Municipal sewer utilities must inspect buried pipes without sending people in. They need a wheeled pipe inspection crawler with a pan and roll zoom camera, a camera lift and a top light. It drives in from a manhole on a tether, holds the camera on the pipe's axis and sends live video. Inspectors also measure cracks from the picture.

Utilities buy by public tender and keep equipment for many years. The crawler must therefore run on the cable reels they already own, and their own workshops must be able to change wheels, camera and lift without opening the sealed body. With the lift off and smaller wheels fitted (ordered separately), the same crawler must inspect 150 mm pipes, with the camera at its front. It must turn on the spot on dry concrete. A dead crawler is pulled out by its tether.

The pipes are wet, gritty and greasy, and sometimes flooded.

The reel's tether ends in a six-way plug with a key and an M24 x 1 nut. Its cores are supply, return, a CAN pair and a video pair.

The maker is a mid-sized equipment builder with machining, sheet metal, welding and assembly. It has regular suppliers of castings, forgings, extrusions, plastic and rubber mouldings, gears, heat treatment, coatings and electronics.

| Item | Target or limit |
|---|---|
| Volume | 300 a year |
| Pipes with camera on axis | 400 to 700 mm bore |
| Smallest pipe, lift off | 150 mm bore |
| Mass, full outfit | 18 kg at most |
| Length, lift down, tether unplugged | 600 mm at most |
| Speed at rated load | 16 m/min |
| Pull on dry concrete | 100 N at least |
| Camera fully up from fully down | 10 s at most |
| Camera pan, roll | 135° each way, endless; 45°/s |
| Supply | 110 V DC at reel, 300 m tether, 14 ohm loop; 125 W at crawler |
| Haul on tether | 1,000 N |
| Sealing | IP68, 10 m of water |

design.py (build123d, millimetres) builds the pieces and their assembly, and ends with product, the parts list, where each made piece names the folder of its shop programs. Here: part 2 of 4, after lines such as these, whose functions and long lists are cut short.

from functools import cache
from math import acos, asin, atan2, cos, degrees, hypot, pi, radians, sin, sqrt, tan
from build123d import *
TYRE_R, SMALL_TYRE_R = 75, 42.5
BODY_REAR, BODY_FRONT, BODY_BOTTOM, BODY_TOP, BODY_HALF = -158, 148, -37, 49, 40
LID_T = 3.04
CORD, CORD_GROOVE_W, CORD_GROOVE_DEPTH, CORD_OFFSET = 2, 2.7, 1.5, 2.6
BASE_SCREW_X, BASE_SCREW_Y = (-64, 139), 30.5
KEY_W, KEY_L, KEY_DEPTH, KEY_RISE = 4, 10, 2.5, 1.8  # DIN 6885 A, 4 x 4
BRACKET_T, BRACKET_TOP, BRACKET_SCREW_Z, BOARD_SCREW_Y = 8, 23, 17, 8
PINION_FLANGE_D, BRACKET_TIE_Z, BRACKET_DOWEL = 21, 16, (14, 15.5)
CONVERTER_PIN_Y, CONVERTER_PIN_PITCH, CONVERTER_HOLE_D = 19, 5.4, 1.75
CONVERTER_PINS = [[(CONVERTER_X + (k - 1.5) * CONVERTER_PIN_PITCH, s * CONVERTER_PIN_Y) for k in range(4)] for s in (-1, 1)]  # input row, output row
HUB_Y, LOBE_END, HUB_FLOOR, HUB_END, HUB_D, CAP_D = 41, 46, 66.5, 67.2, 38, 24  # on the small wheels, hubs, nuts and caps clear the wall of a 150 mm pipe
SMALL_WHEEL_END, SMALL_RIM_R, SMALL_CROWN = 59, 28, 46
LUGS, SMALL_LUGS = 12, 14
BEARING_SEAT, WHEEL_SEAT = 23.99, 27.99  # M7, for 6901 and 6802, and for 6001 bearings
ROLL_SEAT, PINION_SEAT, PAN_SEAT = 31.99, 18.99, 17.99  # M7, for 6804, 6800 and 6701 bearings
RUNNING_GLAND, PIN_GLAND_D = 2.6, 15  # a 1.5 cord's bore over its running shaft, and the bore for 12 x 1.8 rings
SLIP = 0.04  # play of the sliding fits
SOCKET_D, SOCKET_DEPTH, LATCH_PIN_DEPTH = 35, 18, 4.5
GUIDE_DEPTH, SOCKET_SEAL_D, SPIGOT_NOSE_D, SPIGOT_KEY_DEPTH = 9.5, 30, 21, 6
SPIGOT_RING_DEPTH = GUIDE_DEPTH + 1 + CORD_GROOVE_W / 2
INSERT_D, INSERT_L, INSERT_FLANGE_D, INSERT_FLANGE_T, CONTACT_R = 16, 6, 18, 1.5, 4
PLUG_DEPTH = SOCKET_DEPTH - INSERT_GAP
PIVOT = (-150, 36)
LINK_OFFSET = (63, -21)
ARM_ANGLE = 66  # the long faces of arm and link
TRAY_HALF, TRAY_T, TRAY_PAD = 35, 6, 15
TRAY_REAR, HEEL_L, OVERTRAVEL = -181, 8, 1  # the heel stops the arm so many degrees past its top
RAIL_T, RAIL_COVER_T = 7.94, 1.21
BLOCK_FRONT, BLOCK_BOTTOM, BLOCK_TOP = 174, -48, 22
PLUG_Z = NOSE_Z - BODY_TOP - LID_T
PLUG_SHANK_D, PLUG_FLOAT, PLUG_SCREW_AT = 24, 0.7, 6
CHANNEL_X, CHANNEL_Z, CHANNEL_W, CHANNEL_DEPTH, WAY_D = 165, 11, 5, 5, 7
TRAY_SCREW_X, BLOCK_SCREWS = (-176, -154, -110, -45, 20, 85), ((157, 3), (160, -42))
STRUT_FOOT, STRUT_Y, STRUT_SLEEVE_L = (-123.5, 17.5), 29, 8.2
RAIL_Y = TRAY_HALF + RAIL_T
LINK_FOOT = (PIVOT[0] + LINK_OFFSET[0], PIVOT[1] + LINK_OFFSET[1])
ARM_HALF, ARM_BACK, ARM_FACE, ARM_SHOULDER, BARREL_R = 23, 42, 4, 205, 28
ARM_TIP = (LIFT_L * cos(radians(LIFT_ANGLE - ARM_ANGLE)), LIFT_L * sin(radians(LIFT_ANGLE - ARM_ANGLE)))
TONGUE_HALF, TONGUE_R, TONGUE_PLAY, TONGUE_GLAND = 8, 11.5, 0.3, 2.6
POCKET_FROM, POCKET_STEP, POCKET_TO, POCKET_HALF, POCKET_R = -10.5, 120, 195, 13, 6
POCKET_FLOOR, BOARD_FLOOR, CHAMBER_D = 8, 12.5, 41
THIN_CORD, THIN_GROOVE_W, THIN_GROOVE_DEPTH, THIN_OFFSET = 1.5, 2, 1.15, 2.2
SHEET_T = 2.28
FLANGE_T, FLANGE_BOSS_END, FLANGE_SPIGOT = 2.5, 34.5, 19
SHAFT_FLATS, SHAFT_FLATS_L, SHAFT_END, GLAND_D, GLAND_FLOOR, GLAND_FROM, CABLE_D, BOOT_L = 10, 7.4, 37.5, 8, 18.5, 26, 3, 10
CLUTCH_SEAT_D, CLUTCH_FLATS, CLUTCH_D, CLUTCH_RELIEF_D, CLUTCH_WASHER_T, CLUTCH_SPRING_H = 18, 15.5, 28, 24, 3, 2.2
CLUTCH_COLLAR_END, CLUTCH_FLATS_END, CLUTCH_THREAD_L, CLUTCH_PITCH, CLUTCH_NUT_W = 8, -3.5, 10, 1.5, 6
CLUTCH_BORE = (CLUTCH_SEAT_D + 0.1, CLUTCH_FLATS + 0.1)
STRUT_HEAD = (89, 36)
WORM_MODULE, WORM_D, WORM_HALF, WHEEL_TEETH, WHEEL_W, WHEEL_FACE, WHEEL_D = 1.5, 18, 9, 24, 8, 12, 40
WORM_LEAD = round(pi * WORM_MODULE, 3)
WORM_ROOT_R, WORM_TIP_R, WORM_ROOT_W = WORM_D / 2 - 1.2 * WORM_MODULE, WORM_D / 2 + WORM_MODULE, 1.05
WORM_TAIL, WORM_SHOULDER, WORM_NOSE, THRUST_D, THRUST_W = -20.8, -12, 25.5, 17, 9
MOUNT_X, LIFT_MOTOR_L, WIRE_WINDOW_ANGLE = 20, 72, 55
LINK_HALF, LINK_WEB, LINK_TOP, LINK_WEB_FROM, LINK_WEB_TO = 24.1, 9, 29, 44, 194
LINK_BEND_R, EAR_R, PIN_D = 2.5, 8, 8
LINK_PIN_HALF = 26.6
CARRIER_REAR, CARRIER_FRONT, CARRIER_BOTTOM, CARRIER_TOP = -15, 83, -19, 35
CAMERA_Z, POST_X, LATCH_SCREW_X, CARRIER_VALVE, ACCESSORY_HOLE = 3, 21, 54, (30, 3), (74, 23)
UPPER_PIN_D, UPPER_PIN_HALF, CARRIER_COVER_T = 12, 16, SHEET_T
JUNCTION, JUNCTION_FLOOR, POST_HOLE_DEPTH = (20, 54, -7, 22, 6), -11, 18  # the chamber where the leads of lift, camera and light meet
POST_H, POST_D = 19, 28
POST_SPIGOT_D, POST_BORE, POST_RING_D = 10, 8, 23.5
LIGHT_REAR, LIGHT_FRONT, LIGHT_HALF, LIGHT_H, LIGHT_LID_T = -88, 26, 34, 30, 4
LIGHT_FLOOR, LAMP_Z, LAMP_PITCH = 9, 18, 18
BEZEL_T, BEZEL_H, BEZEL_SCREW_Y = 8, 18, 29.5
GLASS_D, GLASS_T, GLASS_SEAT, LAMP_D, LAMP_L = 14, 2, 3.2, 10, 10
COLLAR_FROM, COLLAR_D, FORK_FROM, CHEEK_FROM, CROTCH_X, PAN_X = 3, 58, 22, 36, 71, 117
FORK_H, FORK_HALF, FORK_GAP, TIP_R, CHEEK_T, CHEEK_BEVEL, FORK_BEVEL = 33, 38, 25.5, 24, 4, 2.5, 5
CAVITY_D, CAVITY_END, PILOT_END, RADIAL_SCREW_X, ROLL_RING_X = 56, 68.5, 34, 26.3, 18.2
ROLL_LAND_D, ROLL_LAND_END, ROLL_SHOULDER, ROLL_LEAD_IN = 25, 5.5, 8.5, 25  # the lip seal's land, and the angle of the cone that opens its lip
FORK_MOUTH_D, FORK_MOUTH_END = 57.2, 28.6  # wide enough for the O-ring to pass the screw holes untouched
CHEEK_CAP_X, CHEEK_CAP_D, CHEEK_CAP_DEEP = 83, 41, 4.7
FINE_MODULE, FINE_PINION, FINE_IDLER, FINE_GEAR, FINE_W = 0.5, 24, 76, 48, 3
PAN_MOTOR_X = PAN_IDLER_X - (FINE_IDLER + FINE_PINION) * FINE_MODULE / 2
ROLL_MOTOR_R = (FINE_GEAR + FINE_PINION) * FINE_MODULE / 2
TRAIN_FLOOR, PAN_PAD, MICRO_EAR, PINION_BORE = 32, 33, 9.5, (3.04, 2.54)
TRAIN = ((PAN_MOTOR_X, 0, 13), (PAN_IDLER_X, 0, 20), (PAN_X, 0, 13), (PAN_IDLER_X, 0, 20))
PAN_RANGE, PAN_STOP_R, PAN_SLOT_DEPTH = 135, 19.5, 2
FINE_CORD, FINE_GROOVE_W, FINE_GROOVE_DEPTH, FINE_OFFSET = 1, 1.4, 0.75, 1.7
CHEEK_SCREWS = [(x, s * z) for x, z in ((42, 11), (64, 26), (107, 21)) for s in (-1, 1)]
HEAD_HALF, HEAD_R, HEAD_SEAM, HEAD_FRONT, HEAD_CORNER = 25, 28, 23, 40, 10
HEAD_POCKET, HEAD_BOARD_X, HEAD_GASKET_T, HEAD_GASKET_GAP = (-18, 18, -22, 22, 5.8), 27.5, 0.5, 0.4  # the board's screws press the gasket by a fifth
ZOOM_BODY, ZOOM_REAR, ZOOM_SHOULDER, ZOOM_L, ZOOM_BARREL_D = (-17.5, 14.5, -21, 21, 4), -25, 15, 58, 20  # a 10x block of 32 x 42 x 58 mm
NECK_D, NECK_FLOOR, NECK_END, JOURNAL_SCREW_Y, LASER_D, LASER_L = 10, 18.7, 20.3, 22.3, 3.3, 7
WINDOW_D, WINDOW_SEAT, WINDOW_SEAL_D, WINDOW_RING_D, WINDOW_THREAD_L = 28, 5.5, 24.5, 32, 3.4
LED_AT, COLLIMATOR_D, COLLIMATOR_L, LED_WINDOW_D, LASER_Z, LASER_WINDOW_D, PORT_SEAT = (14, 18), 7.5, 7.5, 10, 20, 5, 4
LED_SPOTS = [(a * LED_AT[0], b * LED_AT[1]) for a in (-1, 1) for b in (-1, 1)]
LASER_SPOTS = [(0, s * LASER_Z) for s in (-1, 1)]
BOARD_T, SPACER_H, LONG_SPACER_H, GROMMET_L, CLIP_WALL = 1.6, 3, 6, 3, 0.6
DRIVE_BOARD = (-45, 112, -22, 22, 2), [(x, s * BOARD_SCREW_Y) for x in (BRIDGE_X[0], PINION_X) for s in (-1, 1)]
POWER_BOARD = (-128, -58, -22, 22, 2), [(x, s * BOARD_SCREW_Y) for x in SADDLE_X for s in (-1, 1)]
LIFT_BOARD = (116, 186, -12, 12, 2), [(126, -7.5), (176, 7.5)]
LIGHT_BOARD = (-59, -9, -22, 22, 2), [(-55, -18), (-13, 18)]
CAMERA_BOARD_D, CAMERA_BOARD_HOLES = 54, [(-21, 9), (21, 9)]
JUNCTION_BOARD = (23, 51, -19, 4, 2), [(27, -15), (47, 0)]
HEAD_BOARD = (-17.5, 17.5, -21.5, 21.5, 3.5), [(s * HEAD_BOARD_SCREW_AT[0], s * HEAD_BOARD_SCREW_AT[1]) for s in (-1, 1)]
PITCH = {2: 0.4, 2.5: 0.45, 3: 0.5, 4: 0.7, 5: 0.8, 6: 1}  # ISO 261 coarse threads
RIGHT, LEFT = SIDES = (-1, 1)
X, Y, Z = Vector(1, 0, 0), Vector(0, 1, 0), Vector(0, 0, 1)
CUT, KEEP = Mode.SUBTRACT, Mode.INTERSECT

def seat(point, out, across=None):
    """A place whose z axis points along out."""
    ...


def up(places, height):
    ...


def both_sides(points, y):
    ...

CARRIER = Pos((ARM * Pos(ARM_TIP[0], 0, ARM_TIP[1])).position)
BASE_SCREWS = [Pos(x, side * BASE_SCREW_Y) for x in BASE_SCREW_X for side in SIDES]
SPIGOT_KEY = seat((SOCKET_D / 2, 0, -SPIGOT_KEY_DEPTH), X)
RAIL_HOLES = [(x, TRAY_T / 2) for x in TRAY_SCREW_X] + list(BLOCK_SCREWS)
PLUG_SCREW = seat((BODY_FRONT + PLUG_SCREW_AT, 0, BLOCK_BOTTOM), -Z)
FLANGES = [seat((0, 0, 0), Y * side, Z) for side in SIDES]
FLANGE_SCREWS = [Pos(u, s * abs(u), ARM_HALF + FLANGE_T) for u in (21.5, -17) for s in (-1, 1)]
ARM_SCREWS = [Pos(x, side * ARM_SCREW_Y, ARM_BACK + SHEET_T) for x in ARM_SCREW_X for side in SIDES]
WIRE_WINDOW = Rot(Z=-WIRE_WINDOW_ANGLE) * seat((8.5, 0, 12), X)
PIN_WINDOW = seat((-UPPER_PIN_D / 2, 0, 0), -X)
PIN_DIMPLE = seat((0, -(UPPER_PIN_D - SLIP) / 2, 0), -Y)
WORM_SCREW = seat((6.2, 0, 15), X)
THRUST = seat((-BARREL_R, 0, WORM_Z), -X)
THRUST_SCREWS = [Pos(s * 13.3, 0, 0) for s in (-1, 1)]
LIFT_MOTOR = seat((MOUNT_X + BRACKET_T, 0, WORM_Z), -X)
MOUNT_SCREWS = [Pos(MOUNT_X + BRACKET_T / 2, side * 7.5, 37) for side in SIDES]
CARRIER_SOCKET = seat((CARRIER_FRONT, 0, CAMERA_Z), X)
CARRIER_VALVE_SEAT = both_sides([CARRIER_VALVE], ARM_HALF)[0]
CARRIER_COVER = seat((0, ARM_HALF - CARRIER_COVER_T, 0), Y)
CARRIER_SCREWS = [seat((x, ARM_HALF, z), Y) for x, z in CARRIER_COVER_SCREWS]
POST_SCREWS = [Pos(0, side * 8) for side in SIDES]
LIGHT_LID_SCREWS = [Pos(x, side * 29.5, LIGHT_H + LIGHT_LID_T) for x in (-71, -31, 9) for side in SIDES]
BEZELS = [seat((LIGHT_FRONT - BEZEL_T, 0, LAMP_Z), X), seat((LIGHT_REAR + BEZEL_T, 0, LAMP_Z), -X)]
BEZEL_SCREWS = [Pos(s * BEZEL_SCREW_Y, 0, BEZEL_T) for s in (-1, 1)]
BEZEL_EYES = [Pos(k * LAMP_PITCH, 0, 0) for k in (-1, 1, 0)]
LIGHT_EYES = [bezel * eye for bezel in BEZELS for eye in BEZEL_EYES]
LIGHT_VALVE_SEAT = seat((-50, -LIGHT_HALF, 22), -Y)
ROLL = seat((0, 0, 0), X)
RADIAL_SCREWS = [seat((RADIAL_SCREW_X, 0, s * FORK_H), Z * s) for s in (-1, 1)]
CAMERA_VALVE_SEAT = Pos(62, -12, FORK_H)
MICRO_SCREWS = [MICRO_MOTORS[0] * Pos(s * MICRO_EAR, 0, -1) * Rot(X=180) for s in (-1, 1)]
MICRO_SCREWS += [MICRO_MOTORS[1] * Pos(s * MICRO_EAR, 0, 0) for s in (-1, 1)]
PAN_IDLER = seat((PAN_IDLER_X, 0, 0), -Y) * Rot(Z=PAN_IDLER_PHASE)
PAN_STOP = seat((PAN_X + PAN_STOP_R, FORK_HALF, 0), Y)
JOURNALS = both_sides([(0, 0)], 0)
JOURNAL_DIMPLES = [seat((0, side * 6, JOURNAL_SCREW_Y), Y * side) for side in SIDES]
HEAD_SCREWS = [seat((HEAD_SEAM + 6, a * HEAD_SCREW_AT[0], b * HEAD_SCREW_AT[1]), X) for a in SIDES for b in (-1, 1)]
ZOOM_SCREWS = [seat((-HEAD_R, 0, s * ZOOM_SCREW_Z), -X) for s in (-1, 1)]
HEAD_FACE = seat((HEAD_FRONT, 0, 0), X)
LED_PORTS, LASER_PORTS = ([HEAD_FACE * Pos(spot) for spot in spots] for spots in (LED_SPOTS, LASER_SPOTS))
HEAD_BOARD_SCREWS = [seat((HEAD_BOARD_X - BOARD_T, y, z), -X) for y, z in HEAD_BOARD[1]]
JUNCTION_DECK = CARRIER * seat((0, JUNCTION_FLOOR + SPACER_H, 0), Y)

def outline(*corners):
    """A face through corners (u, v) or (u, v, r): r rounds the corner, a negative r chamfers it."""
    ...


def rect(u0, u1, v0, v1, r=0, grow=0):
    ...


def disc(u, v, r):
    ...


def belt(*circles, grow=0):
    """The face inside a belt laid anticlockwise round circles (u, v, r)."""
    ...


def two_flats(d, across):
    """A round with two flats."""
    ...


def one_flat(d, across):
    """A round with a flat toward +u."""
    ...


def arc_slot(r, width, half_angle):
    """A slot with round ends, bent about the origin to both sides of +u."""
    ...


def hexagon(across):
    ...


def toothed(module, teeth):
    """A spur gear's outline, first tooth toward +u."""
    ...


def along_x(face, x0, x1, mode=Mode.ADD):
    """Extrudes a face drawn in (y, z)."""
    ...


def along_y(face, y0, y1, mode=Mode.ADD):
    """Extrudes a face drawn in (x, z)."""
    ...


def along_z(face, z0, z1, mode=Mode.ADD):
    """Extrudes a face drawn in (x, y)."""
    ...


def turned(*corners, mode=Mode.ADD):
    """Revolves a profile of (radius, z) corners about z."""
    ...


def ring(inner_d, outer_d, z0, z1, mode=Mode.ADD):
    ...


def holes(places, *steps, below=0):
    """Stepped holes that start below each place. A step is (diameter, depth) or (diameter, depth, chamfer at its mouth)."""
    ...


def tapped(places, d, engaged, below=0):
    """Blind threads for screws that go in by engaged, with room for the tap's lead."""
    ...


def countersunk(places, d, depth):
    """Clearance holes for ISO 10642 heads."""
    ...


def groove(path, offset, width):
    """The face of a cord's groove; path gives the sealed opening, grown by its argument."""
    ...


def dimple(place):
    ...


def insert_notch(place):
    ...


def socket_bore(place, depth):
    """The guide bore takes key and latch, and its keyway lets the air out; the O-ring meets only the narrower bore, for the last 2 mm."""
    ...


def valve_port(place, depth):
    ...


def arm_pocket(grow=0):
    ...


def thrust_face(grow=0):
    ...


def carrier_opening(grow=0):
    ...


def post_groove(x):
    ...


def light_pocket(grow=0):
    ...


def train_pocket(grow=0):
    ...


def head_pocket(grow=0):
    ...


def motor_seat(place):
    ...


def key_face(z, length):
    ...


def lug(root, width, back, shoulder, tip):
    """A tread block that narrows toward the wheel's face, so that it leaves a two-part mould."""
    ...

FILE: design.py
@cache
def small_tread():
    with BuildPart() as block:
        lug(25, 11, HUB_Y, SMALL_CROWN + 2, 63)
    with BuildPart() as tread:
        with PolarLocations(0, SMALL_LUGS):
            add(block.part)
        turned((0, HUB_Y), (SMALL_TYRE_R, HUB_Y, -1), (SMALL_TYRE_R, 51, 10), (33, SMALL_WHEEL_END), (0, SMALL_WHEEL_END), mode=KEEP)
        turned((0, HUB_Y), (SMALL_TYRE_R - 3, HUB_Y), (SMALL_TYRE_R - 3, 50, 8), (30, SMALL_WHEEL_END), (0, SMALL_WHEEL_END))
    return tread.part


def small_tyre_room():
    with BuildPart() as room:
        turned((0, HUB_Y), (SMALL_RIM_R + 0.05, HUB_Y), (SMALL_RIM_R + 0.05, SMALL_WHEEL_END - 3), (22.05, SMALL_WHEEL_END - 3), (22.05, SMALL_WHEEL_END), (0, SMALL_WHEEL_END))
    return room.part


def make_small_tyre():
    with BuildPart() as tyre:
        add(small_tread())
        add(small_tyre_room(), mode=CUT)
    return tyre.part


# ---------------------------------------------------------------- Lift base


def make_lift_tray():
    """Carries both end stops of the lift: the heel meets the arm's foot, and the boss in front the carrier."""
    x, z = LINK_FOOT
    arm_at_stop = Pos(PIVOT) * Rot(Z=ARM_ANGLE + OVERTRAVEL) * rect(-BARREL_R, 0, 0, ARM_BACK)
    with BuildPart() as tray:
        along_z(rect(TRAY_REAR, BODY_FRONT, -TRAY_HALF, TRAY_HALF, 1), 0, TRAY_T)
        along_y(rect(TRAY_REAR, TRAY_REAR + HEEL_L, TRAY_T, BLOCK_TOP) - arm_at_stop, -ARM_HALF, ARM_HALF)  # takes 0.9 kN when the clutch slips
        along_z(rect(BASE_SCREW_X[1] - 12, BODY_FRONT, -TRAY_HALF, TRAY_HALF, 1), TRAY_T, TRAY_PAD)
        along_z(rect(BASE_SCREW_X[1] - 12, BODY_FRONT, -12, 12, 1), TRAY_PAD, BLOCK_TOP)  # stops the carrier a degree below the folded pose
        along_y(outline((x - EAR_R, TRAY_T), (x + EAR_R, TRAY_T), (x + EAR_R, z + EAR_R, -3), (x - EAR_R, z + EAR_R, -3)), -ARM_HALF, ARM_HALF)
        for x0, x1 in ((-146, -104), (-52, 22), (36, 114)):
            along_z(rect(x0, x1, -21, 21, 9), 0, TRAY_T, CUT)
        holes(seat((x, ARM_HALF, z), Y), (PIN_D, 2 * ARM_HALF, 0.3))
        holes(up(BASE_SCREWS, TRAY_PAD), (5.5, TRAY_PAD))
        tapped(both_sides(RAIL_HOLES[:len(TRAY_SCREW_X)], TRAY_HALF), 3, 6.1)
    return tray.part


def make_front_block():
    with BuildPart() as block:
        along_y(outline((BODY_FRONT, BLOCK_BOTTOM), (BLOCK_FRONT, BLOCK_BOTTOM, 8), (BLOCK_FRONT, BLOCK_TOP, 3), (BODY_FRONT, BLOCK_TOP, 3)), -TRAY_HALF, TRAY_HALF)
        holes(seat((BODY_FRONT, 0, PLUG_Z), -X), (PLUG_SHANK_D + 2 * PLUG_FLOAT, 12.5, 0.4), (INSERT_D, 22))
        holes(PLUG_SCREW, (4, 8))
        holes(seat((CHANNEL_X, TRAY_HALF, PLUG_Z), Y), (WAY_D, TRAY_HALF - 5))
        tapped(both_sides(BLOCK_SCREWS, TRAY_HALF), 3, 6.1)
    return block.part


def spigot():
    """The plug-in nose: a guide with its key, an O-ring's land, and a thin end that leaves the shut-in air 2 cm3 of room and seats a contact insert."""
    r, seal_r, nose_r = (SOCKET_D - 0.08) / 2, (SOCKET_SEAL_D - 0.1) / 2, SPIGOT_NOSE_D / 2
    end, land, step = INSERT_FLANGE_T - PLUG_DEPTH, -SPIGOT_RING_DEPTH - CORD_GROOVE_W / 2 - 1, 0.3 - GUIDE_DEPTH
    turned((0, end), (nose_r, end, -0.3), (nose_r, land), (seal_r, land, -0.3), (seal_r, step), (r, step, -0.4), (r, 0), (0, 0))
    ring(SOCKET_SEAL_D - 2 * CORD_GROOVE_DEPTH - 0.2, SOCKET_D, -SPIGOT_RING_DEPTH - CORD_GROOVE_W / 2, -SPIGOT_RING_DEPTH + CORD_GROOVE_W / 2, CUT)
    ring(0, INSERT_D, end, 0, CUT)
    insert_notch(seat((0, 0, end), -Z))
    holes(SPIGOT_KEY, (3.98, 4), (3.8, 5.2))


def make_lift_plug():
    """Floats in the front block, kept by a screw in a wide hole, and finds its place in the nose."""
    r = PLUG_SHANK_D / 2
    with BuildPart() as plug:
        spigot()
        turned((INSERT_D / 2, 0), (r, 0), (r, 12, -0.5), (INSERT_D / 2, 12, -0.5))
        holes(seat((0, -r, PLUG_SCREW_AT), -Y), (4 + 2 * PLUG_FLOAT, 6))
    return plug.part


def rail_face():
    return outline((-186, 0, 3), (152, 0, 3.5), (152, BLOCK_BOTTOM, 3), (BLOCK_FRONT, BLOCK_BOTTOM, 8), (BLOCK_FRONT, BLOCK_TOP, 3), (108, BLOCK_TOP, 20),
                   (88, 20, 20), (-62, 20, 60), (-132, 36, 8), (-141, 49, 12), (-160, 49, 12), (-166, 28, 4), (-178, 25, 5))


def rail_plate():
    along_z(rail_face(), 0, RAIL_T)
    holes([Pos(*hole, RAIL_T) for hole in RAIL_HOLES], (3.4, RAIL_T))
    holes(Pos(*STRUT_FOOT, RAIL_T), (4, RAIL_T))


def make_right_rail():
    """Its two flats take the lift's torque from the pivot shaft; they run out in round reliefs, past the shaft's sharp corners."""
    with BuildPart() as rail:
        rail_plate()
        along_z(Pos(PIVOT) * two_flats(15.1, SHAFT_FLATS), 0, RAIL_T, CUT)
        along_z(Pos(PIVOT) * rect(-7.3, 7.3, -SHAFT_FLATS / 2, SHAFT_FLATS / 2, 1.7), 0, RAIL_T, CUT)
    return rail.part


def make_left_rail():
    """The channel in its outer face leads from the front block to the pivot shaft. It floods, and holds only unbroken, jacketed cable."""
    (x, z), r, bend = PIVOT, CHANNEL_W / 2, 4 * CABLE_D
    with BuildPart() as rail:
        rail_plate()
        way = outline((x - r, z), (x - r, CHANNEL_Z - r, bend + r), (CHANNEL_X - r, CHANNEL_Z - r, bend - r), (CHANNEL_X - r, PLUG_Z),
                      (CHANNEL_X + r, PLUG_Z), (CHANNEL_X + r, CHANNEL_Z + r, bend + r), (x + r, CHANNEL_Z + r, bend - r), (x + r, z))
        along_z(way, 0, CHANNEL_DEPTH, CUT)
        holes(Pos(*PIVOT, RAIL_T), (12, RAIL_T))
        holes(Pos(CHANNEL_X, PLUG_Z, RAIL_T), (9, RAIL_T))
    return rail.part


def make_rail_cover():
    with BuildPart() as cover:
        along_z(rail_face(), 0, RAIL_COVER_T)
        holes([Pos(*hole, RAIL_COVER_T) for hole in RAIL_HOLES], (3.4, RAIL_COVER_T))
    return cover.part


def make_pivot_shaft():
    """Stands still between the rails. Its left half is hollow for the cable and its seals; long flats hold the clutch washer, and the clutch nut runs on M18 x 1.5."""
    end, r, seat_r = TRAY_HALF + SHAFT_FLATS_L, (12 - SLIP) / 2, CLUTCH_SEAT_D / 2
    with BuildPart() as shaft:
        turned((0, -end), (7.5, -end, -0.5), (7.5, -FLANGE_SPIGOT), (seat_r, -FLANGE_SPIGOT, -0.6), (seat_r, WHEEL_W / 2),
               (CLUTCH_D / 2, WHEEL_W / 2), (CLUTCH_D / 2, CLUTCH_COLLAR_END, -1), (8.5, CLUTCH_COLLAR_END), (8.5, FLANGE_SPIGOT), (7.5, FLANGE_SPIGOT), (7.5, TRAY_HALF, -0.4),
               (r, TRAY_HALF), (r, SHAFT_END, -0.4), (0, SHAFT_END))
        for s in (-1, 1):
            along_z(rect(-8, 8, s * (SHAFT_FLATS - SLIP) / 2, s * 8), -end, -TRAY_HALF, CUT)
            along_z(rect(-8, 8, s * (CLUTCH_FLATS - SLIP) / 2, s * 10), -FLANGE_SPIGOT, CLUTCH_FLATS_END, CUT)
        holes(Pos(Z=SHAFT_END), (GLAND_D, SHAFT_END - GLAND_FLOOR, 1.2), (6, 30))
        holes(WIRE_WINDOW, (7, 8.5))
        tapped(seat((0, 0, -end), -Z), 5, 8)
    return shaft.part


def make_clutch_washer():
    """Slides on the shaft's flats and gives them its friction torque, so that springs and nut carry none."""
    with BuildPart() as washer:
        turned((0, 0), (CLUTCH_D / 2, 0, -0.3), (CLUTCH_D / 2, CLUTCH_WASHER_T), (0, CLUTCH_WASHER_T))
        along_z(two_flats(*CLUTCH_BORE), 0, CLUTCH_WASHER_T, CUT)
    return washer.part


def make_wire_gland():
    """Keeps two O-rings between the cable's jacket and the bore of the pivot shaft; the rail cover holds it in, and the cable bends away through its slot."""
    r, bore_r, top = (GLAND_D - SLIP) / 2, CABLE_D / 2 + 0.25, RAIL_Y - 0.1
    with BuildPart() as gland:
        turned((bore_r, GLAND_FROM), (r, GLAND_FROM, -0.3), (r, SHAFT_END), (5.8, SHAFT_END), (5.8, top, -0.3), (bore_r, top))
        along_y(belt((0, GLAND_FROM + GROMMET_L + 2, 2), (0, top, 2)), 0, 6, CUT)
    return gland.part


def make_pivot_washer():
    with BuildPart() as washer:
        turned((0, 0), (9, 0), (9, 4, -1), (0, 4))
        countersunk(Pos(Z=4), 5, 4)
    return washer.part


# ---------------------------------------------------------------- Arm and link


def make_lift_arm():
    """A sealed housing for the worm drive and its board, with a tongue for the carrier."""
    x, z = ARM_TIP
    with BuildPart() as arm:
        along_y(outline((-BARREL_R, -BARREL_R, BARREL_R), (13, -BARREL_R, BARREL_R), (43, ARM_FACE, 20), (ARM_SHOULDER, ARM_FACE), (ARM_SHOULDER, ARM_BACK),
                        (-BARREL_R, ARM_BACK)), -ARM_HALF, ARM_HALF)
        along_y(outline((ARM_SHOULDER, z - TONGUE_R), (x + TONGUE_R, z - TONGUE_R, TONGUE_R), (x + TONGUE_R, z + TONGUE_R, TONGUE_R), (ARM_SHOULDER, z + TONGUE_R)), -TONGUE_HALF, TONGUE_HALF)
        along_z(arm_pocket(), BOARD_FLOOR, ARM_BACK, CUT)
        along_z(rect(POCKET_FROM, POCKET_STEP, -POCKET_HALF, POCKET_HALF, POCKET_R), POCKET_FLOOR, BOARD_FLOOR, CUT)
        along_z(groove(arm_pocket, THIN_OFFSET, THIN_GROOVE_W), ARM_BACK - THIN_GROOVE_DEPTH, ARM_BACK, CUT)
        holes(up(FLANGES, ARM_HALF), (CHAMBER_D, ARM_HALF, 0.6))
        holes(both_sides([ARM_TIP], TONGUE_HALF), (PIN_GLAND_D, TONGUE_GLAND, 0.2), (UPPER_PIN_D, TONGUE_HALF, 0.3))
        holes(seat((x + TONGUE_R, 0, z), X), (6, 8), (5, x + TONGUE_R - POCKET_TO))  # the wires' way, plugged at the tip
        holes(Pos(x, 0, z + TONGUE_R), (6, 8))
        extrude(THRUST * thrust_face(0.2), -3, mode=CUT)
        holes(THRUST, (THRUST_D, BARREL_R - 3 + WORM_SHOULDER, 0.5), (14, BARREL_R + POCKET_FROM), below=3)
        tapped([THRUST * screw for screw in THRUST_SCREWS], 2.5, 5, below=3)
        tapped([flange * screw for flange in FLANGES for screw in FLANGE_SCREWS], 2.5, 5.5, below=FLANGE_T)
        tapped(ARM_SCREWS, 2.5, 5.8, below=SHEET_T)
        tapped(MOUNT_SCREWS, 3, 6, below=29)
        tapped([Pos(*hole, BOARD_FLOOR) for hole in LIFT_BOARD[1]], 2.5, 5.4)
        tapped(both_sides([STRUT_HEAD], ARM_HALF), 4, 5.8)
    return arm.part


def make_arm_cover():
    with BuildPart() as cover:
        along_z(rect(-BARREL_R, ARM_SHOULDER, -ARM_HALF, ARM_HALF, 2), 0, SHEET_T)
        countersunk(up(ARM_SCREWS, -ARM_BACK), 2.5, SHEET_T)
    return cover.part


def make_pivot_flange():
    """Closes the worm wheel's chamber, and holds a 6802 bearing, an O-ring for the fill gas and a lip seal that faces the water."""
    r, edge, top = (CHAMBER_D - SLIP) / 2, BARREL_R - 0.5, ARM_HALF + FLANGE_T
    with BuildPart() as flange:
        along_z(outline((edge, -edge, 4), (edge, edge, 4), (-edge, edge, edge), (-edge, -edge, edge)), ARM_HALF, top)
        turned((0, FLANGE_SPIGOT), (r, FLANGE_SPIGOT, -0.3), (r, ARM_HALF), (15, ARM_HALF), (15, FLANGE_BOSS_END, -1), (0, FLANGE_BOSS_END))
        ring(CHAMBER_D - 2 * THIN_GROOVE_DEPTH, CHAMBER_D, 20, 22, CUT)
        holes(seat((0, 0, FLANGE_SPIGOT), -Z), (BEARING_SEAT, 5, 0.4), (21, 6), (15.3, 11))
        holes(Pos(Z=FLANGE_BOSS_END), (24, 5, 0.4), (15 + RUNNING_GLAND, 5 + THIN_GROOVE_W))
        countersunk(FLANGE_SCREWS, 2.5, FLANGE_T)
    return flange.part


def make_thrust_cap():
    r = (THRUST_D - SLIP) / 2
    with BuildPart() as cap:
        along_z(thrust_face(), -3, 0)
        turned((0, -7), (r, -7, -0.3), (r, -3), (0, -3))
        ring(0, 12, -7, -2, CUT)
        ring(THRUST_D - 2 * THIN_GROOVE_DEPTH, THRUST_D, -6, -4, CUT)
        countersunk(THRUST_SCREWS, 2.5, 3)
    return cap.part


def make_motor_mount():
    """One bore holds the worm's bush and the motor's pilot in line. The wires pass through the notch at its foot."""
    with BuildPart() as mount:
        half = POCKET_HALF - 0.05
        along_x(outline((-half, POCKET_FLOOR, -0.5), (9.8, POCKET_FLOOR), (9.8, 13, 1.7), (half, 13), (half, 37, -0.5),
                        (4, 37, 1.7), (1.5, 39.5, 1), (-1.5, 39.5, 1), (-4, 37, 1.7), (-half, 37, -0.5)), MOUNT_X, MOUNT_X + BRACKET_T)
        motor_seat(LIFT_MOTOR)
        holes(MOUNT_SCREWS, (3.4, 29))
    return mount.part


def make_worm():
    """Single start, right hand; it locks itself. Its tail runs in the thrust bearing and its nose in a bush."""
    spread = (WORM_TIP_R + 0.2 - WORM_ROOT_R) * tan(radians(20)) + WORM_ROOT_W / 2
    gap = Plane.XZ * outline((WORM_ROOT_R, -WORM_ROOT_W / 2), (WORM_TIP_R + 0.2, -spread), (WORM_TIP_R + 0.2, spread), (WORM_ROOT_R, WORM_ROOT_W / 2))
    one_turn = sweep(gap, Helix(WORM_LEAD, WORM_LEAD, WORM_D / 2), is_frenet=True)
    with BuildPart() as worm:
        turned((0, WORM_TAIL), (3, WORM_TAIL, -0.3), (3, WORM_SHOULDER), (4.5, WORM_SHOULDER), (4.5, -WORM_HALF), (WORM_TIP_R, -WORM_HALF, -1.5), (WORM_TIP_R, WORM_HALF, -1.5),
               (6.2, WORM_HALF), (6.2, MOUNT_X - 0.5, -0.3), (3.98, MOUNT_X - 0.5), (3.98, WORM_NOSE, -0.3), (0, WORM_NOSE))
        for k in range(-3, 4):
            add(Pos(Z=(k - 0.5) * WORM_LEAD) * one_turn, mode=CUT)
        holes(Pos(Z=WORM_NOSE), (6, 18.5, 0.3))
        holes(WORM_SCREW, (4, 4.5))
        tapped(seat((0, 0, WORM_TAIL), -Z), 3, 5.3)
    return worm.part


def link_flange():
    middle = LINK_TOP - 7
    return belt((0, 0, EAR_R), (34, middle, 7)) + rect(34, 200, middle - 7, LINK_TOP) + belt((200, middle, 7), (*ARM_TIP, EAR_R)) - disc(0, 0, 5) - disc(*ARM_TIP, 5)


def make_guide_link():
    """A channel that keeps the carrier level, and takes the arm in when the lift folds."""
    outer, big_r, top = LINK_HALF + SHEET_T, LINK_BEND_R + SHEET_T, LINK_TOP - 14
    with BuildPart() as link:
        along_x(outline((-outer, top), (-outer, LINK_WEB, big_r), (outer, LINK_WEB, big_r), (outer, top), (LINK_HALF, top), (LINK_HALF, LINK_WEB + SHEET_T, LINK_BEND_R),
                        (-LINK_HALF, LINK_WEB + SHEET_T, LINK_BEND_R), (-LINK_HALF, top)), LINK_WEB_FROM, LINK_WEB_TO)
        for side in SIDES:
            along_y(link_flange(), side * LINK_HALF, side * outer)
    return link.part


def make_link_pin():
    r = (PIN_D - SLIP) / 2
    with BuildPart() as pin:
        turned((0, -LINK_PIN_HALF), (r, -LINK_PIN_HALF, -0.3), (r, LINK_PIN_HALF, -0.3), (0, LINK_PIN_HALF))
        tapped([seat((0, 0, s * LINK_PIN_HALF), Z * s) for s in (-1, 1)], 5, 7)
    return pin.part


def make_upper_pin():
    """Hollow from its left end: the wires enter from the arm's tongue through the window. The slot turns it until the set screw finds its dimple.
    Its O-rings go in over both ends afterwards, ahead of the bushes, and run on its ground shank."""
    r = (UPPER_PIN_D - SLIP) / 2
    with BuildPart() as pin:
        turned((0, -UPPER_PIN_HALF), (r, -UPPER_PIN_HALF, -0.5), (r, UPPER_PIN_HALF, -0.5), (0, UPPER_PIN_HALF))
        holes(Pos(Z=UPPER_PIN_HALF), (8, UPPER_PIN_HALF + 4, 0.8))
        holes(PIN_WINDOW, (6, 6))
        dimple(PIN_DIMPLE)
        along_z(belt((-3, 0, 1), (3, 0, 1)), -UPPER_PIN_HALF, 1.2 - UPPER_PIN_HALF, CUT)
    return pin.part


def make_strut_sleeve():
    with BuildPart() as sleeve:
        turned((2.1, 0), (4.5, 0), (4.5, 3.8), (2.97, 3.8), (2.97, STRUT_SLEEVE_L, -0.3), (2.1, STRUT_SLEEVE_L))
    return sleeve.part


# ---------------------------------------------------------------- Carrier and light


def carrier_cover_face(grow=0):
    rear, front, bottom, top, r = -12.5 - grow, 63 + grow, -16.5 - grow, 31 + grow, 6 + grow
    return outline((rear, bottom, r + 10), (front, bottom, r + 8), (front, top, r), (rear, top, r))


def make_carrier():
    """The left cover opens the end of the upper pin, the back of the camera socket and the foot of the post's bore together."""
    x, z = LINK_OFFSET
    with BuildPart() as carrier:
        along_y(outline((CARRIER_REAR, CARRIER_BOTTOM, 19), (x - 14, CARRIER_BOTTOM, 6), (x - 5, z - EAR_R, EAR_R), (x + 5, z - EAR_R, EAR_R), (x + 14, CARRIER_BOTTOM, 6),
                        (CARRIER_FRONT, CARRIER_BOTTOM), (CARRIER_FRONT, CARRIER_TOP), (CARRIER_REAR, CARRIER_TOP, 5)), -ARM_HALF, ARM_HALF)
        chamfer([edge for face in carrier.faces().filter_by(Axis.Y) for edge in face.edges()], 1)
        along_z(rect(CARRIER_REAR - 10, 17, -TONGUE_HALF - TONGUE_PLAY, TONGUE_HALF + TONGUE_PLAY, 4.2), CARRIER_BOTTOM, 14, CUT)
        socket_bore(CARRIER_SOCKET, SOCKET_DEPTH + INSERT_L + 2)
        holes(CARRIER_SOCKET, (15, CARRIER_FRONT - JUNCTION[1] + 2))
        holes(both_sides([(0, 0)], ARM_HALF), (17, ARM_HALF - UPPER_PIN_HALF), (PIN_GLAND_D, ARM_HALF, 0.6))
        holes(both_sides([LINK_OFFSET], ARM_HALF), (PIN_D, ARM_HALF, 0.3))
        along_y(carrier_cover_face(0.3), ARM_HALF - CARRIER_COVER_T, ARM_HALF, CUT)
        along_y(belt((0, 0, 5), (JUNCTION[0] + 7, 0, 5)), UPPER_PIN_HALF, ARM_HALF, CUT)
        along_y(rect(*JUNCTION), JUNCTION_FLOOR, ARM_HALF, CUT)
        tapped([CARRIER.inverse() * JUNCTION_DECK * Pos(hole) for hole in JUNCTION_BOARD[1]], 2.5, 5.4, below=SPACER_H)
        along_y(groove(carrier_opening, FINE_OFFSET, FINE_GROOVE_W), ARM_HALF - CARRIER_COVER_T - FINE_GROOVE_DEPTH, ARM_HALF, CUT)
        tapped(CARRIER_SCREWS, 2.5, 5.8, below=CARRIER_COVER_T)
        valve_port(CARRIER_VALVE_SEAT, ARM_HALF + JUNCTION_FLOOR)
        tapped(both_sides([ACCESSORY_HOLE], ARM_HALF)[0], 3, 5)
        along_z(post_groove(POST_X), CARRIER_TOP - THIN_GROOVE_DEPTH, CARRIER_TOP, CUT)
        holes(Pos(POST_X, 0, CARRIER_TOP), (POST_SPIGOT_D, POST_HOLE_DEPTH, 0.3))
        tapped([Pos(POST_X, 0, CARRIER_TOP) * screw for screw in POST_SCREWS], 3, 7)
        tapped(Pos(LATCH_SCREW_X, 0, CARRIER_TOP), 5, 7)
        holes(Pos(CARRIER_FRONT - LATCH_PIN_DEPTH, 0, CARRIER_TOP), (4.1, 16))
    return carrier.part


def make_carrier_cover():
    with BuildPart() as cover:
        along_z(Rot(X=180) * carrier_cover_face(), 0, CARRIER_COVER_T)
        countersunk([CARRIER_COVER.inverse() * screw for screw in CARRIER_SCREWS], 2.5, CARRIER_COVER_T)
    return cover.part


def make_pivot_cap():
    r = (17 - SLIP) / 2
    with BuildPart() as cap:
        turned((0, -6.5), (r, -6.5, -0.4), (r, 0), (9.5, 0), (9.5, 1, -0.5), (0, 1))
        holes(Pos(Z=1), (6, 2, 1))
    return cap.part


def make_camera_latch():
    """Its dowel goes through the carrier's wall into the guide of the camera's spigot, outside the seal."""
    with BuildPart() as latch:
        along_z(outline((48, -20, 5), (CARRIER_FRONT + 0.5, -20, 2), (CARRIER_FRONT + 0.5, 20, 2), (48, 20, 5)), 0, LID_T)
        holes(Pos(LATCH_SCREW_X, 0, LID_T), (5.5, LID_T))
        holes(Pos(CARRIER_FRONT - LATCH_PIN_DEPTH, 0, LID_T), (4, LID_T))
    return latch.part


def make_light_post():
    """Two screws from inside the light clamp it on the carrier, within the O-rings on its faces. The plug of the light's lead passes its bore."""
    r = (POST_SPIGOT_D - SLIP) / 2
    with BuildPart() as post:
        turned((POST_BORE / 2, -POST_H - 5, -0.3), (r, -POST_H - 5, -0.3), (r, -POST_H), (POST_D / 2, -POST_H, -0.5), (POST_D / 2, 0, -0.5), (r, 0), (r, 5, -0.3), (POST_BORE / 2, 5, -0.3))
        holes(POST_SCREWS, (3.4, POST_H))
    return post.part


def light_plan():
    return rect(LIGHT_REAR, LIGHT_FRONT, -LIGHT_HALF, LIGHT_HALF, 2)


def make_light_housing():
    with BuildPart() as housing:
        along_z(light_plan(), 0, LIGHT_H)
        chamfer(housing.faces().sort_by(Axis.Z)[0].edges(), 1)
        along_z(light_pocket(), LIGHT_FLOOR, LIGHT_H, CUT)
        along_z(groove(light_pocket, THIN_OFFSET, THIN_GROOVE_W), LIGHT_H - THIN_GROOVE_DEPTH, LIGHT_H, CUT)
        for bezel in BEZELS:
            extrude(bezel * rect(-LIGHT_HALF, LIGHT_HALF, -BEZEL_H / 2 - 0.1, BEZEL_H / 2 + 0.1), BEZEL_T, mode=CUT)
            tapped([bezel * screw for screw in BEZEL_SCREWS], 3, 6, below=BEZEL_T)
        holes(LIGHT_EYES, (GLASS_D + 0.2, GLASS_SEAT), (LAMP_D, 15))
        along_z(post_groove(0), 0, THIN_GROOVE_DEPTH, CUT)
        holes(seat((0, 0, 0), -Z), (POST_SPIGOT_D, LIGHT_FLOOR, 0.3))
        holes(up(POST_SCREWS, LIGHT_FLOOR), (3.4, LIGHT_FLOOR))
        tapped(LIGHT_LID_SCREWS, 2.5, 4, below=LIGHT_LID_T)
        tapped([Pos(*hole, LIGHT_FLOOR) for hole in LIGHT_BOARD[1]], 2.5, 5.4)
        valve_port(LIGHT_VALVE_SEAT, 10)
    return housing.part

def make_light_lid():
    with BuildPart() as lid:
        along_z(light_plan(), 0, LIGHT_LID_T)
        chamfer(lid.faces().sort_by(Axis.Z)[-1].edges(), 1.3)
        countersunk(up(LIGHT_LID_SCREWS, -LIGHT_H), 2.5, LIGHT_LID_T)
    return lid.part


def make_lamp_bezel():
    with BuildPart() as bezel:
        along_z(rect(-LIGHT_HALF, LIGHT_HALF, -BEZEL_H / 2, BEZEL_H / 2, 2), 0, BEZEL_T)
        holes(up(BEZEL_EYES, BEZEL_T), (11.5, BEZEL_T, 2))
        holes(BEZEL_SCREWS, (6, 4), (3.4, BEZEL_T))
    return bezel.part


# ---------------------------------------------------------------- Camera


def make_camera_base():
    """The plug-in spigot and the fixed roll spindle, ground where the seals run, with the slip ring's seat."""
    land_r = ROLL_LAND_D / 2
    lead_r = land_r - (ROLL_SHOULDER - ROLL_LAND_END) * tan(radians(ROLL_LEAD_IN))
    with BuildPart() as base:
        spigot()
        turned((6.25, 0), (23, 0), (23, COLLAR_FROM - 0.5, -0.3), (land_r, COLLAR_FROM - 0.5), (land_r, ROLL_LAND_END), (lead_r, ROLL_SHOULDER), (10, ROLL_SHOULDER),
               (10, 28, -0.4), (8.98, 28), (8.98, 35.5, -0.3), (6.25, 35.5, -0.3))
        ring(17, 19, 33, 34.3, CUT)  # DIN 471 groove, for a ring without lugs, which clears the roll motor
        for s in (-1, 1):
            along_z(rect(-6, 6, s * (16 - SLIP) / 2, s * 10), 28, 35.5, CUT)
        holes(seat((0, SOCKET_D / 2, -LATCH_PIN_DEPTH), Y), (4.2, 4.5))
    return base.part


def make_roll_housing():
    """Turns with the fork on two 6804 bearings, and carries the roll motor and the camera board."""
    r, mouth_r, bore, inward = (CAVITY_D - SLIP) / 2, (FORK_MOUTH_D - SLIP) / 2, ROLL_SEAT / 2, ROLL.inverse()
    with BuildPart() as housing:
        turned((bore, COLLAR_FROM, -0.4), (COLLAR_D / 2, COLLAR_FROM, 6), (COLLAR_D / 2, FORK_FROM), (mouth_r, FORK_FROM), (mouth_r, FORK_MOUTH_END - 0.2), (r, FORK_MOUTH_END - 0.2),
               (r, PILOT_END, -0.5), (bore, PILOT_END, -0.4), (bore, 21), (14, 21), (14, 20.5), (10.15, 20.5), (10.15, 16), (14, 16), (14, 15.5), (bore, 15.5))
        ring(20, 20 + RUNNING_GLAND, ROLL_RING_X - 1, ROLL_RING_X + 1, CUT)
        ring(CAVITY_D - 2 * THIN_GROOVE_DEPTH, CAVITY_D, 30.3, 32.3, CUT)
        along_z(disc(0, -ROLL_MOTOR_R, 7.2), 28.5, PILOT_END, CUT)
        tapped([inward * screw for screw in MICRO_SCREWS[:2]], 2, 4, below=1)
        tapped([inward * screw for screw in RADIAL_SCREWS], 3, 5.6, below=FORK_H - FORK_MOUTH_D / 2)
        tapped([Pos(*hole, PILOT_END) for hole in CAMERA_BOARD_HOLES], 2.5, 4.4)
    return housing.part


def fork_face(rear):
    """The side of fork and cheeks: level to the crotch, then tapering to a round tip."""
    tangent = atan2(FORK_H, CROTCH_X - PAN_X) - acos(TIP_R / hypot(FORK_H, CROTCH_X - PAN_X))
    corner = TIP_R * tan(tangent / 2)
    return outline((rear, -FORK_H), (CROTCH_X, -FORK_H, 80), (PAN_X + TIP_R, -corner, TIP_R), (PAN_X + TIP_R, corner, TIP_R), (CROTCH_X, FORK_H, 80), (rear, FORK_H))


def make_camera_fork():
    wide = FORK_HALF + CHEEK_T
    with BuildPart() as fork:
        along_x(rect(-wide, wide, -FORK_H, FORK_H, -CHEEK_T), FORK_FROM, CHEEK_FROM)
        chamfer(fork.faces().sort_by(Axis.X)[0].edges(), 0.8)
        along_z(rect(FORK_FROM, CROTCH_X, -wide, wide, -FORK_BEVEL), -FORK_H, FORK_H, KEEP)
        along_y(fork_face(CHEEK_FROM), -FORK_HALF, FORK_HALF)
        along_z(rect(CROTCH_X, PAN_X + TIP_R, -FORK_GAP, FORK_GAP), -FORK_H, FORK_H, CUT)
        holes(seat((FORK_FROM, 0, 0), -X), (FORK_MOUTH_D, FORK_MOUTH_END - FORK_FROM), (CAVITY_D, PILOT_END + 1 - FORK_FROM, 0.45), (CAVITY_D - 1, CAVITY_END - FORK_FROM))
        for side in SIDES:
            along_y(train_pocket(), side * PAN_PAD, side * FORK_HALF, CUT)
            along_y(belt(*TRAIN[:2]), side * TRAIN_FLOOR, side * PAN_PAD, CUT)
            along_y(groove(train_pocket, FINE_OFFSET, FINE_GROOVE_W), side * (FORK_HALF - FINE_GROOVE_DEPTH), side * FORK_HALF, CUT)
        holes(both_sides([(PAN_X, 0)], PAN_PAD), (PAN_SEAT, 4, 0.3), (PIN_GLAND_D, 6.8), (12.2, PAN_PAD - FORK_GAP))
        holes(both_sides([(PAN_MOTOR_X, 0)], TRAIN_FLOOR), (12.1, 7))
        holes(PAN_IDLER * Pos(Z=TRAIN_FLOOR), (4.1, 5, 0.3))
        holes(PAN_STOP, (3, FORK_HALF - FORK_GAP))
        holes(MICRO_SCREWS[2:], (2, 4.7), (2 - PITCH[2], 8), below=1)
        tapped(both_sides(CHEEK_SCREWS, FORK_HALF), 2, 4)
        countersunk(RADIAL_SCREWS, 3, 6)
        holes(CAMERA_VALVE_SEAT, (13, 2.5), (6, 12))
    return fork.part


def make_fork_cheek():
    with BuildPart() as cheek:
        along_z(fork_face(CHEEK_FROM + 0.1), 0, CHEEK_T)
        chamfer(cheek.faces().sort_by(Axis.Z)[-1].edges(), CHEEK_BEVEL)
        along_z(disc(CHEEK_CAP_X, 0, 16.7), CHEEK_T - CHEEK_CAP_DEEP, 0)
        holes(Pos(CHEEK_CAP_X, 0, CHEEK_T), (33, FINE_GROOVE_DEPTH), (30, CHEEK_CAP_DEEP))  # M30 x 1
        countersunk([Pos(*hole, CHEEK_T) for hole in CHEEK_SCREWS], 2, CHEEK_T)
    return cheek.part


def make_cheek_cap():
    """Opens the pan gears for greasing; a pin spanner turns it."""
    with BuildPart() as cap:
        turned((0, -3), (12, -3, 0.4), (12, -CHEEK_CAP_DEEP), (15, -CHEEK_CAP_DEEP, -0.3), (15, -1.3), (14.3, -1.3), (14.3, 0),  # M30 x 1
               (CHEEK_CAP_D / 2, 0), (CHEEK_CAP_D / 2, 1.5, -1), (0, 1.5))
        holes([Pos(0, s * 12, 1.5) for s in (-1, 1)], (3, 2))
    return cap.part


def make_roll_gear():
    with BuildPart() as gear:
        ring(0, 22, 0, 2)
        along_z(toothed(FINE_MODULE, FINE_GEAR), 2, 2 + FINE_W)
        along_z(two_flats(18, 16), 0, 2 + FINE_W, CUT)
    return gear.part


def make_head_pinion():
    with BuildPart() as pinion:
        along_z(toothed(FINE_MODULE, FINE_PINION), 0, FINE_W)
        along_z(one_flat(*PINION_BORE), 0, FINE_W, CUT)
    return pinion.part


def make_pan_idler():
    with BuildPart() as idler:
        ring(0, 9, -1.5, FINE_W + 2.2)
        along_z(toothed(FINE_MODULE, FINE_IDLER), 0, FINE_W)
        ring(0, 4.03, -2, 6, CUT)
    return idler.part


def journal(dimple_place):
    """Goes through a 6701 bearing and the O-ring that runs on it. Its neck is sealed in the head, where a cone-point screw holds and drives it."""
    r, end = (NECK_D - SLIP) / 2, HEAD_POCKET[1]
    turned((0, end), (r, end, -0.3), (r, NECK_END), (6, NECK_END, -0.4), (6, PAN_PAD), (7, PAN_PAD), (7, PAN_PAD + 1), (0, PAN_PAD + 1))
    dimple(dimple_place)


def make_pan_gear():
    with BuildPart() as gear:
        journal(JOURNAL_DIMPLES[0])
        along_z(toothed(FINE_MODULE, FINE_GEAR), PAN_PAD + 1, PAN_PAD + 1 + FINE_W)
    return gear.part


def make_pan_journal():
    with BuildPart() as hollow:
        journal(JOURNAL_DIMPLES[1])
        holes(Pos(Z=PAN_PAD + 1), (7.5, 17, 1.8))
    return hollow.part


def make_head_housing():
    with BuildPart() as housing:
        along_y(outline((-HEAD_R, -HEAD_R, HEAD_CORNER), (HEAD_SEAM, -HEAD_R), (HEAD_SEAM, HEAD_R), (-HEAD_R, HEAD_R, HEAD_CORNER)), -HEAD_HALF, HEAD_HALF)
        along_x(head_pocket(), ZOOM_REAR, HEAD_SEAM, CUT)
        along_x(groove(head_pocket, THIN_OFFSET, THIN_GROOVE_W), HEAD_SEAM - THIN_GROOVE_DEPTH, HEAD_SEAM, CUT)
        holes(up(JOURNALS, HEAD_HALF), (12.03, HEAD_HALF - NECK_FLOOR, 0.4), (NECK_D, HEAD_HALF))
        holes([seat((0, side * JOURNAL_SCREW_Y, -HEAD_R), -Z) for side in SIDES], (3.2, 14), (3, HEAD_R - 4))
        along_y(arc_slot(PAN_STOP_R, 3.6, PAN_RANGE + 1), HEAD_HALF - PAN_SLOT_DEPTH, HEAD_HALF, CUT)  # its ends spare the wires and home the encoder
        tapped(HEAD_SCREWS, 2, 4, below=6)
        countersunk(ZOOM_SCREWS, 2, HEAD_R + ZOOM_REAR)
    return housing.part


def make_head_front():
    """The lens, each LED and each laser has a bore and a window of its own, so that no stray light reaches the lens. The lasers' holes are reamed parallel in one set-up."""
    floor, land = HEAD_BOARD_X + HEAD_GASKET_GAP, HEAD_FRONT - WINDOW_SEAT
    wall = HEAD_FRONT - floor
    with BuildPart() as front:
        along_y(outline((HEAD_SEAM, -HEAD_R), (HEAD_FRONT, -HEAD_R, HEAD_CORNER), (HEAD_FRONT, HEAD_R, HEAD_CORNER), (HEAD_SEAM, HEAD_R)), -HEAD_HALF, HEAD_HALF)
        along_x(rect(*HEAD_BOARD[0], grow=0.5), HEAD_SEAM, floor, CUT)
        holes(HEAD_FACE, (WINDOW_RING_D, WINDOW_THREAD_L + 0.4), (WINDOW_RING_D - 1, WINDOW_SEAT), (ZOOM_BARREL_D + 0.5, wall))  # M32 x 1
        along_x(groove(lambda grow: disc(0, 0, grow), WINDOW_SEAL_D / 2, THIN_GROOVE_W), land - THIN_GROOVE_DEPTH, land, CUT)
        holes(LED_PORTS, (LED_WINDOW_D + 0.2, PORT_SEAT), (COLLIMATOR_D, wall))
        holes(LASER_PORTS, (LASER_WINDOW_D + 0.2, PORT_SEAT), (LASER_D + 0.03, wall))
        holes(up(HEAD_SCREWS, 11), (4.3, 11), (2.2, HEAD_FRONT - HEAD_SEAM))
        tapped(HEAD_BOARD_SCREWS, 2, 4, below=BOARD_T + HEAD_GASKET_GAP)
    return front.part


def make_head_gasket():
    """Between head board and head front: it shuts the LEDs' light in, insulates the tracks and passes their heat on."""
    with BuildPart() as gasket:
        along_z(head_board_face() - [belt((y, z, 1.8), (y, 2 * z, 1.8)) for y, z in LASER_SPOTS], 0, HEAD_GASKET_T)
        for spots, d in ((LED_SPOTS, 4.2), (HEAD_BOARD[1], 2.2)):
            holes([Pos(*spot, HEAD_GASKET_T) for spot in spots], (d, HEAD_GASKET_T))
    return gasket.part


def make_window_ring():
    """Screwed down until its skirt meets the land that the pane lies on: the groove alone sets the O-ring's squeeze, and the pane keeps 0.05 mm of play."""
    r, skirt_r, bore_r, lip, step = WINDOW_RING_D / 2, WINDOW_RING_D / 2 - 0.7, WINDOW_D / 2 + 0.1, GLASS_T + 0.05, WINDOW_SEAT - WINDOW_THREAD_L
    with BuildPart() as nut:
        turned((bore_r, 0), (skirt_r, 0), (skirt_r, step), (r, step, -0.3), (r, WINDOW_SEAT, -0.3), (12, WINDOW_SEAT, -1), (12, lip), (bore_r, lip))  # M32 x 1
        holes([Pos(0, s * 14.2, WINDOW_SEAT) for s in (-1, 1)], (1.3, 1.5))
    return nut.part


# ---------------------------------------------------------------- Boards


def circuit_board(face, screw_holes, hole_d=2.7):
    with BuildPart() as board:
        along_z(face, 0, BOARD_T)
        holes([Pos(*hole, BOARD_T) for hole in screw_holes], (hole_d, BOARD_T))
    return board.part


def make_power_board():
    with BuildPart() as board:
        add(circuit_board(rect(*POWER_BOARD[0]), POWER_BOARD[1]))
        holes([Pos(*pin, BOARD_T) for row in CONVERTER_PINS for pin in row], (CONVERTER_HOLE_D, BOARD_T))
    return board.part


def make_drive_board():
    return circuit_board(rect(*DRIVE_BOARD[0]), DRIVE_BOARD[1])


def make_lift_board():
    return circuit_board(rect(*LIFT_BOARD[0]), LIFT_BOARD[1])


def make_light_board():
    return circuit_board(rect(*LIGHT_BOARD[0]), LIGHT_BOARD[1])


def make_camera_board():
    return circuit_board(disc(0, 0, CAMERA_BOARD_D / 2) - disc(0, 0, 3) - belt((0, -ROLL_MOTOR_R, 7), (0, -CAMERA_BOARD_D, 7)), CAMERA_BOARD_HOLES)


def make_junction_board():
    return circuit_board(rect(*JUNCTION_BOARD[0]), JUNCTION_BOARD[1])


def head_board_face():
    return rect(*HEAD_BOARD[0]) - disc(0, 0, ZOOM_BARREL_D / 2 + 0.5)


def make_head_board():
    return circuit_board(head_board_face(), HEAD_BOARD[1], 2.2)


# ---------------------------------------------------------------- Bought parts

KEY_SIZE = {2: 1.3, 2.5: 1.5, 3: 2, 4: 2.5, 5: 3, 6: 3}


def socket_screw(d, length, head, top, key):
    with BuildPart() as screw:
        turned((0, -length), (d / 2, -length, -0.1 * d), *head, (0, top))
        along_z(hexagon(key), top - 0.45 * d, top, CUT)
    return screw.part


@cache
def sunk_screw(d, length):
    return socket_screw(d, length, [(d / 2, -0.62 * d), (1.12 * d, 0)], 0, KEY_SIZE[d])


@cache
def cap_screw(d, length):
    r = {2: 1.9, 2.5: 2.25, 3: 2.75, 4: 3.5, 5: 4.25}[d]
    return socket_screw(d, length, [(d / 2, 0), (r, 0), (r, d, -0.1 * d)], d, {2: 1.5, 2.5: 2, 3: 2.5, 4: 3, 5: 4}[d])


@cache
def button_screw(d, length):
    return socket_screw(d, length, [(d / 2, 0), (0.95 * d, 0), (0.95 * d, 0.1 * d), (0.6 * d, 0.55 * d, 0.4 * d)], 0.55 * d, KEY_SIZE[d])


@cache
def set_screw(d, length):
    return socket_screw(d, length, [(d / 2, 0)], 0, d / 2)


@cache
def cone_screw(d, length):
    """A set screw whose cone has its apex at z = 0."""
    tip = d / 8
    with BuildPart() as screw:
        turned((0, tip), (tip, tip), (d / 2, d / 2), (d / 2, tip + length), (0, tip + length))
        along_z(hexagon(d / 2), tip + length - 0.4 * d, tip + length, CUT)
    return screw.part


@cache
def tube(inner_d, outer_d, length):
    """Bearing rings, bushes, washers, spacers and glasses."""
    with BuildPart() as part:
        ring(inner_d, outer_d, 0, length)
    return part.part


@cache
def dowel(d, length):
    with BuildPart() as pin:
        turned((0, 0), (d / 2, 0, -d / 10), (d / 2, length, -d / 10), (0, length))
    return pin.part


@cache
def o_ring(bore, cord):
    with BuildPart() as seal:
        Torus((bore + cord) / 2, cord / 2)
    return seal.part


@cache
def cord_seal(path, offset, cord):
    loop = path(offset).outer_wire()
    with BuildPart() as seal:
        sweep(Plane(loop @ 0, z_dir=loop % 0) * disc(0, 0, cord / 2), loop)
    return seal.part


@cache
def lip_seal(bore, outside, width):
    """Its lip and open side face -z."""
    r, big_r = bore / 2, outside / 2
    with BuildPart() as seal:
        turned((r, 0.8), (r + 1, 0), (r + 2, 0.8), (r + 2, width - 1.2), (big_r - 1.2, width - 1.2), (big_r - 1.2, 0), (big_r, 0), (big_r, width), (r + 0.5, width))
    return seal.part


@cache
def parallel_key(length):
    with BuildPart() as key:
        along_x(key_face(0, length), 0, KEY_W)
    return key.part


@cache
def circlip(groove_d, outside, thickness):
    with BuildPart() as clip:
        ring(groove_d, outside, 0, thickness)
        along_z(rect(-1, 1, 0, outside), 0, thickness, CUT)
    return clip.part


@cache
def flanged_bush():
    with BuildPart() as bush:
        turned((4.01, 0), (7.5, 0), (7.5, 1), (5, 1), (5, 3), (4.01, 3))
    return bush.part


@cache
def flanged_race():
    with BuildPart() as race:
        ring(12.9, 19, -5, 0)
        ring(12.9, PINION_FLANGE_D, -1, 0)
    return race.part


@cache
def disc_spring():
    """As fitted; its inner edge bears at z = 0."""
    with BuildPart() as spring:
        turned((9.15, 0), (10, 0), (17.75, CLUTCH_SPRING_H - 2), (17.75, CLUTCH_SPRING_H), (16.9, CLUTCH_SPRING_H), (9.15, 2))
    return spring.part


def locknut():
    with BuildPart() as nut:
        turned((CLUTCH_SEAT_D / 2, 0), (14, 0, -0.5), (14, CLUTCH_NUT_W, -1), (CLUTCH_SEAT_D / 2, CLUTCH_NUT_W))
        with PolarLocations(14, 4):
            Box(4, 4, 22, mode=CUT)
    return nut.part
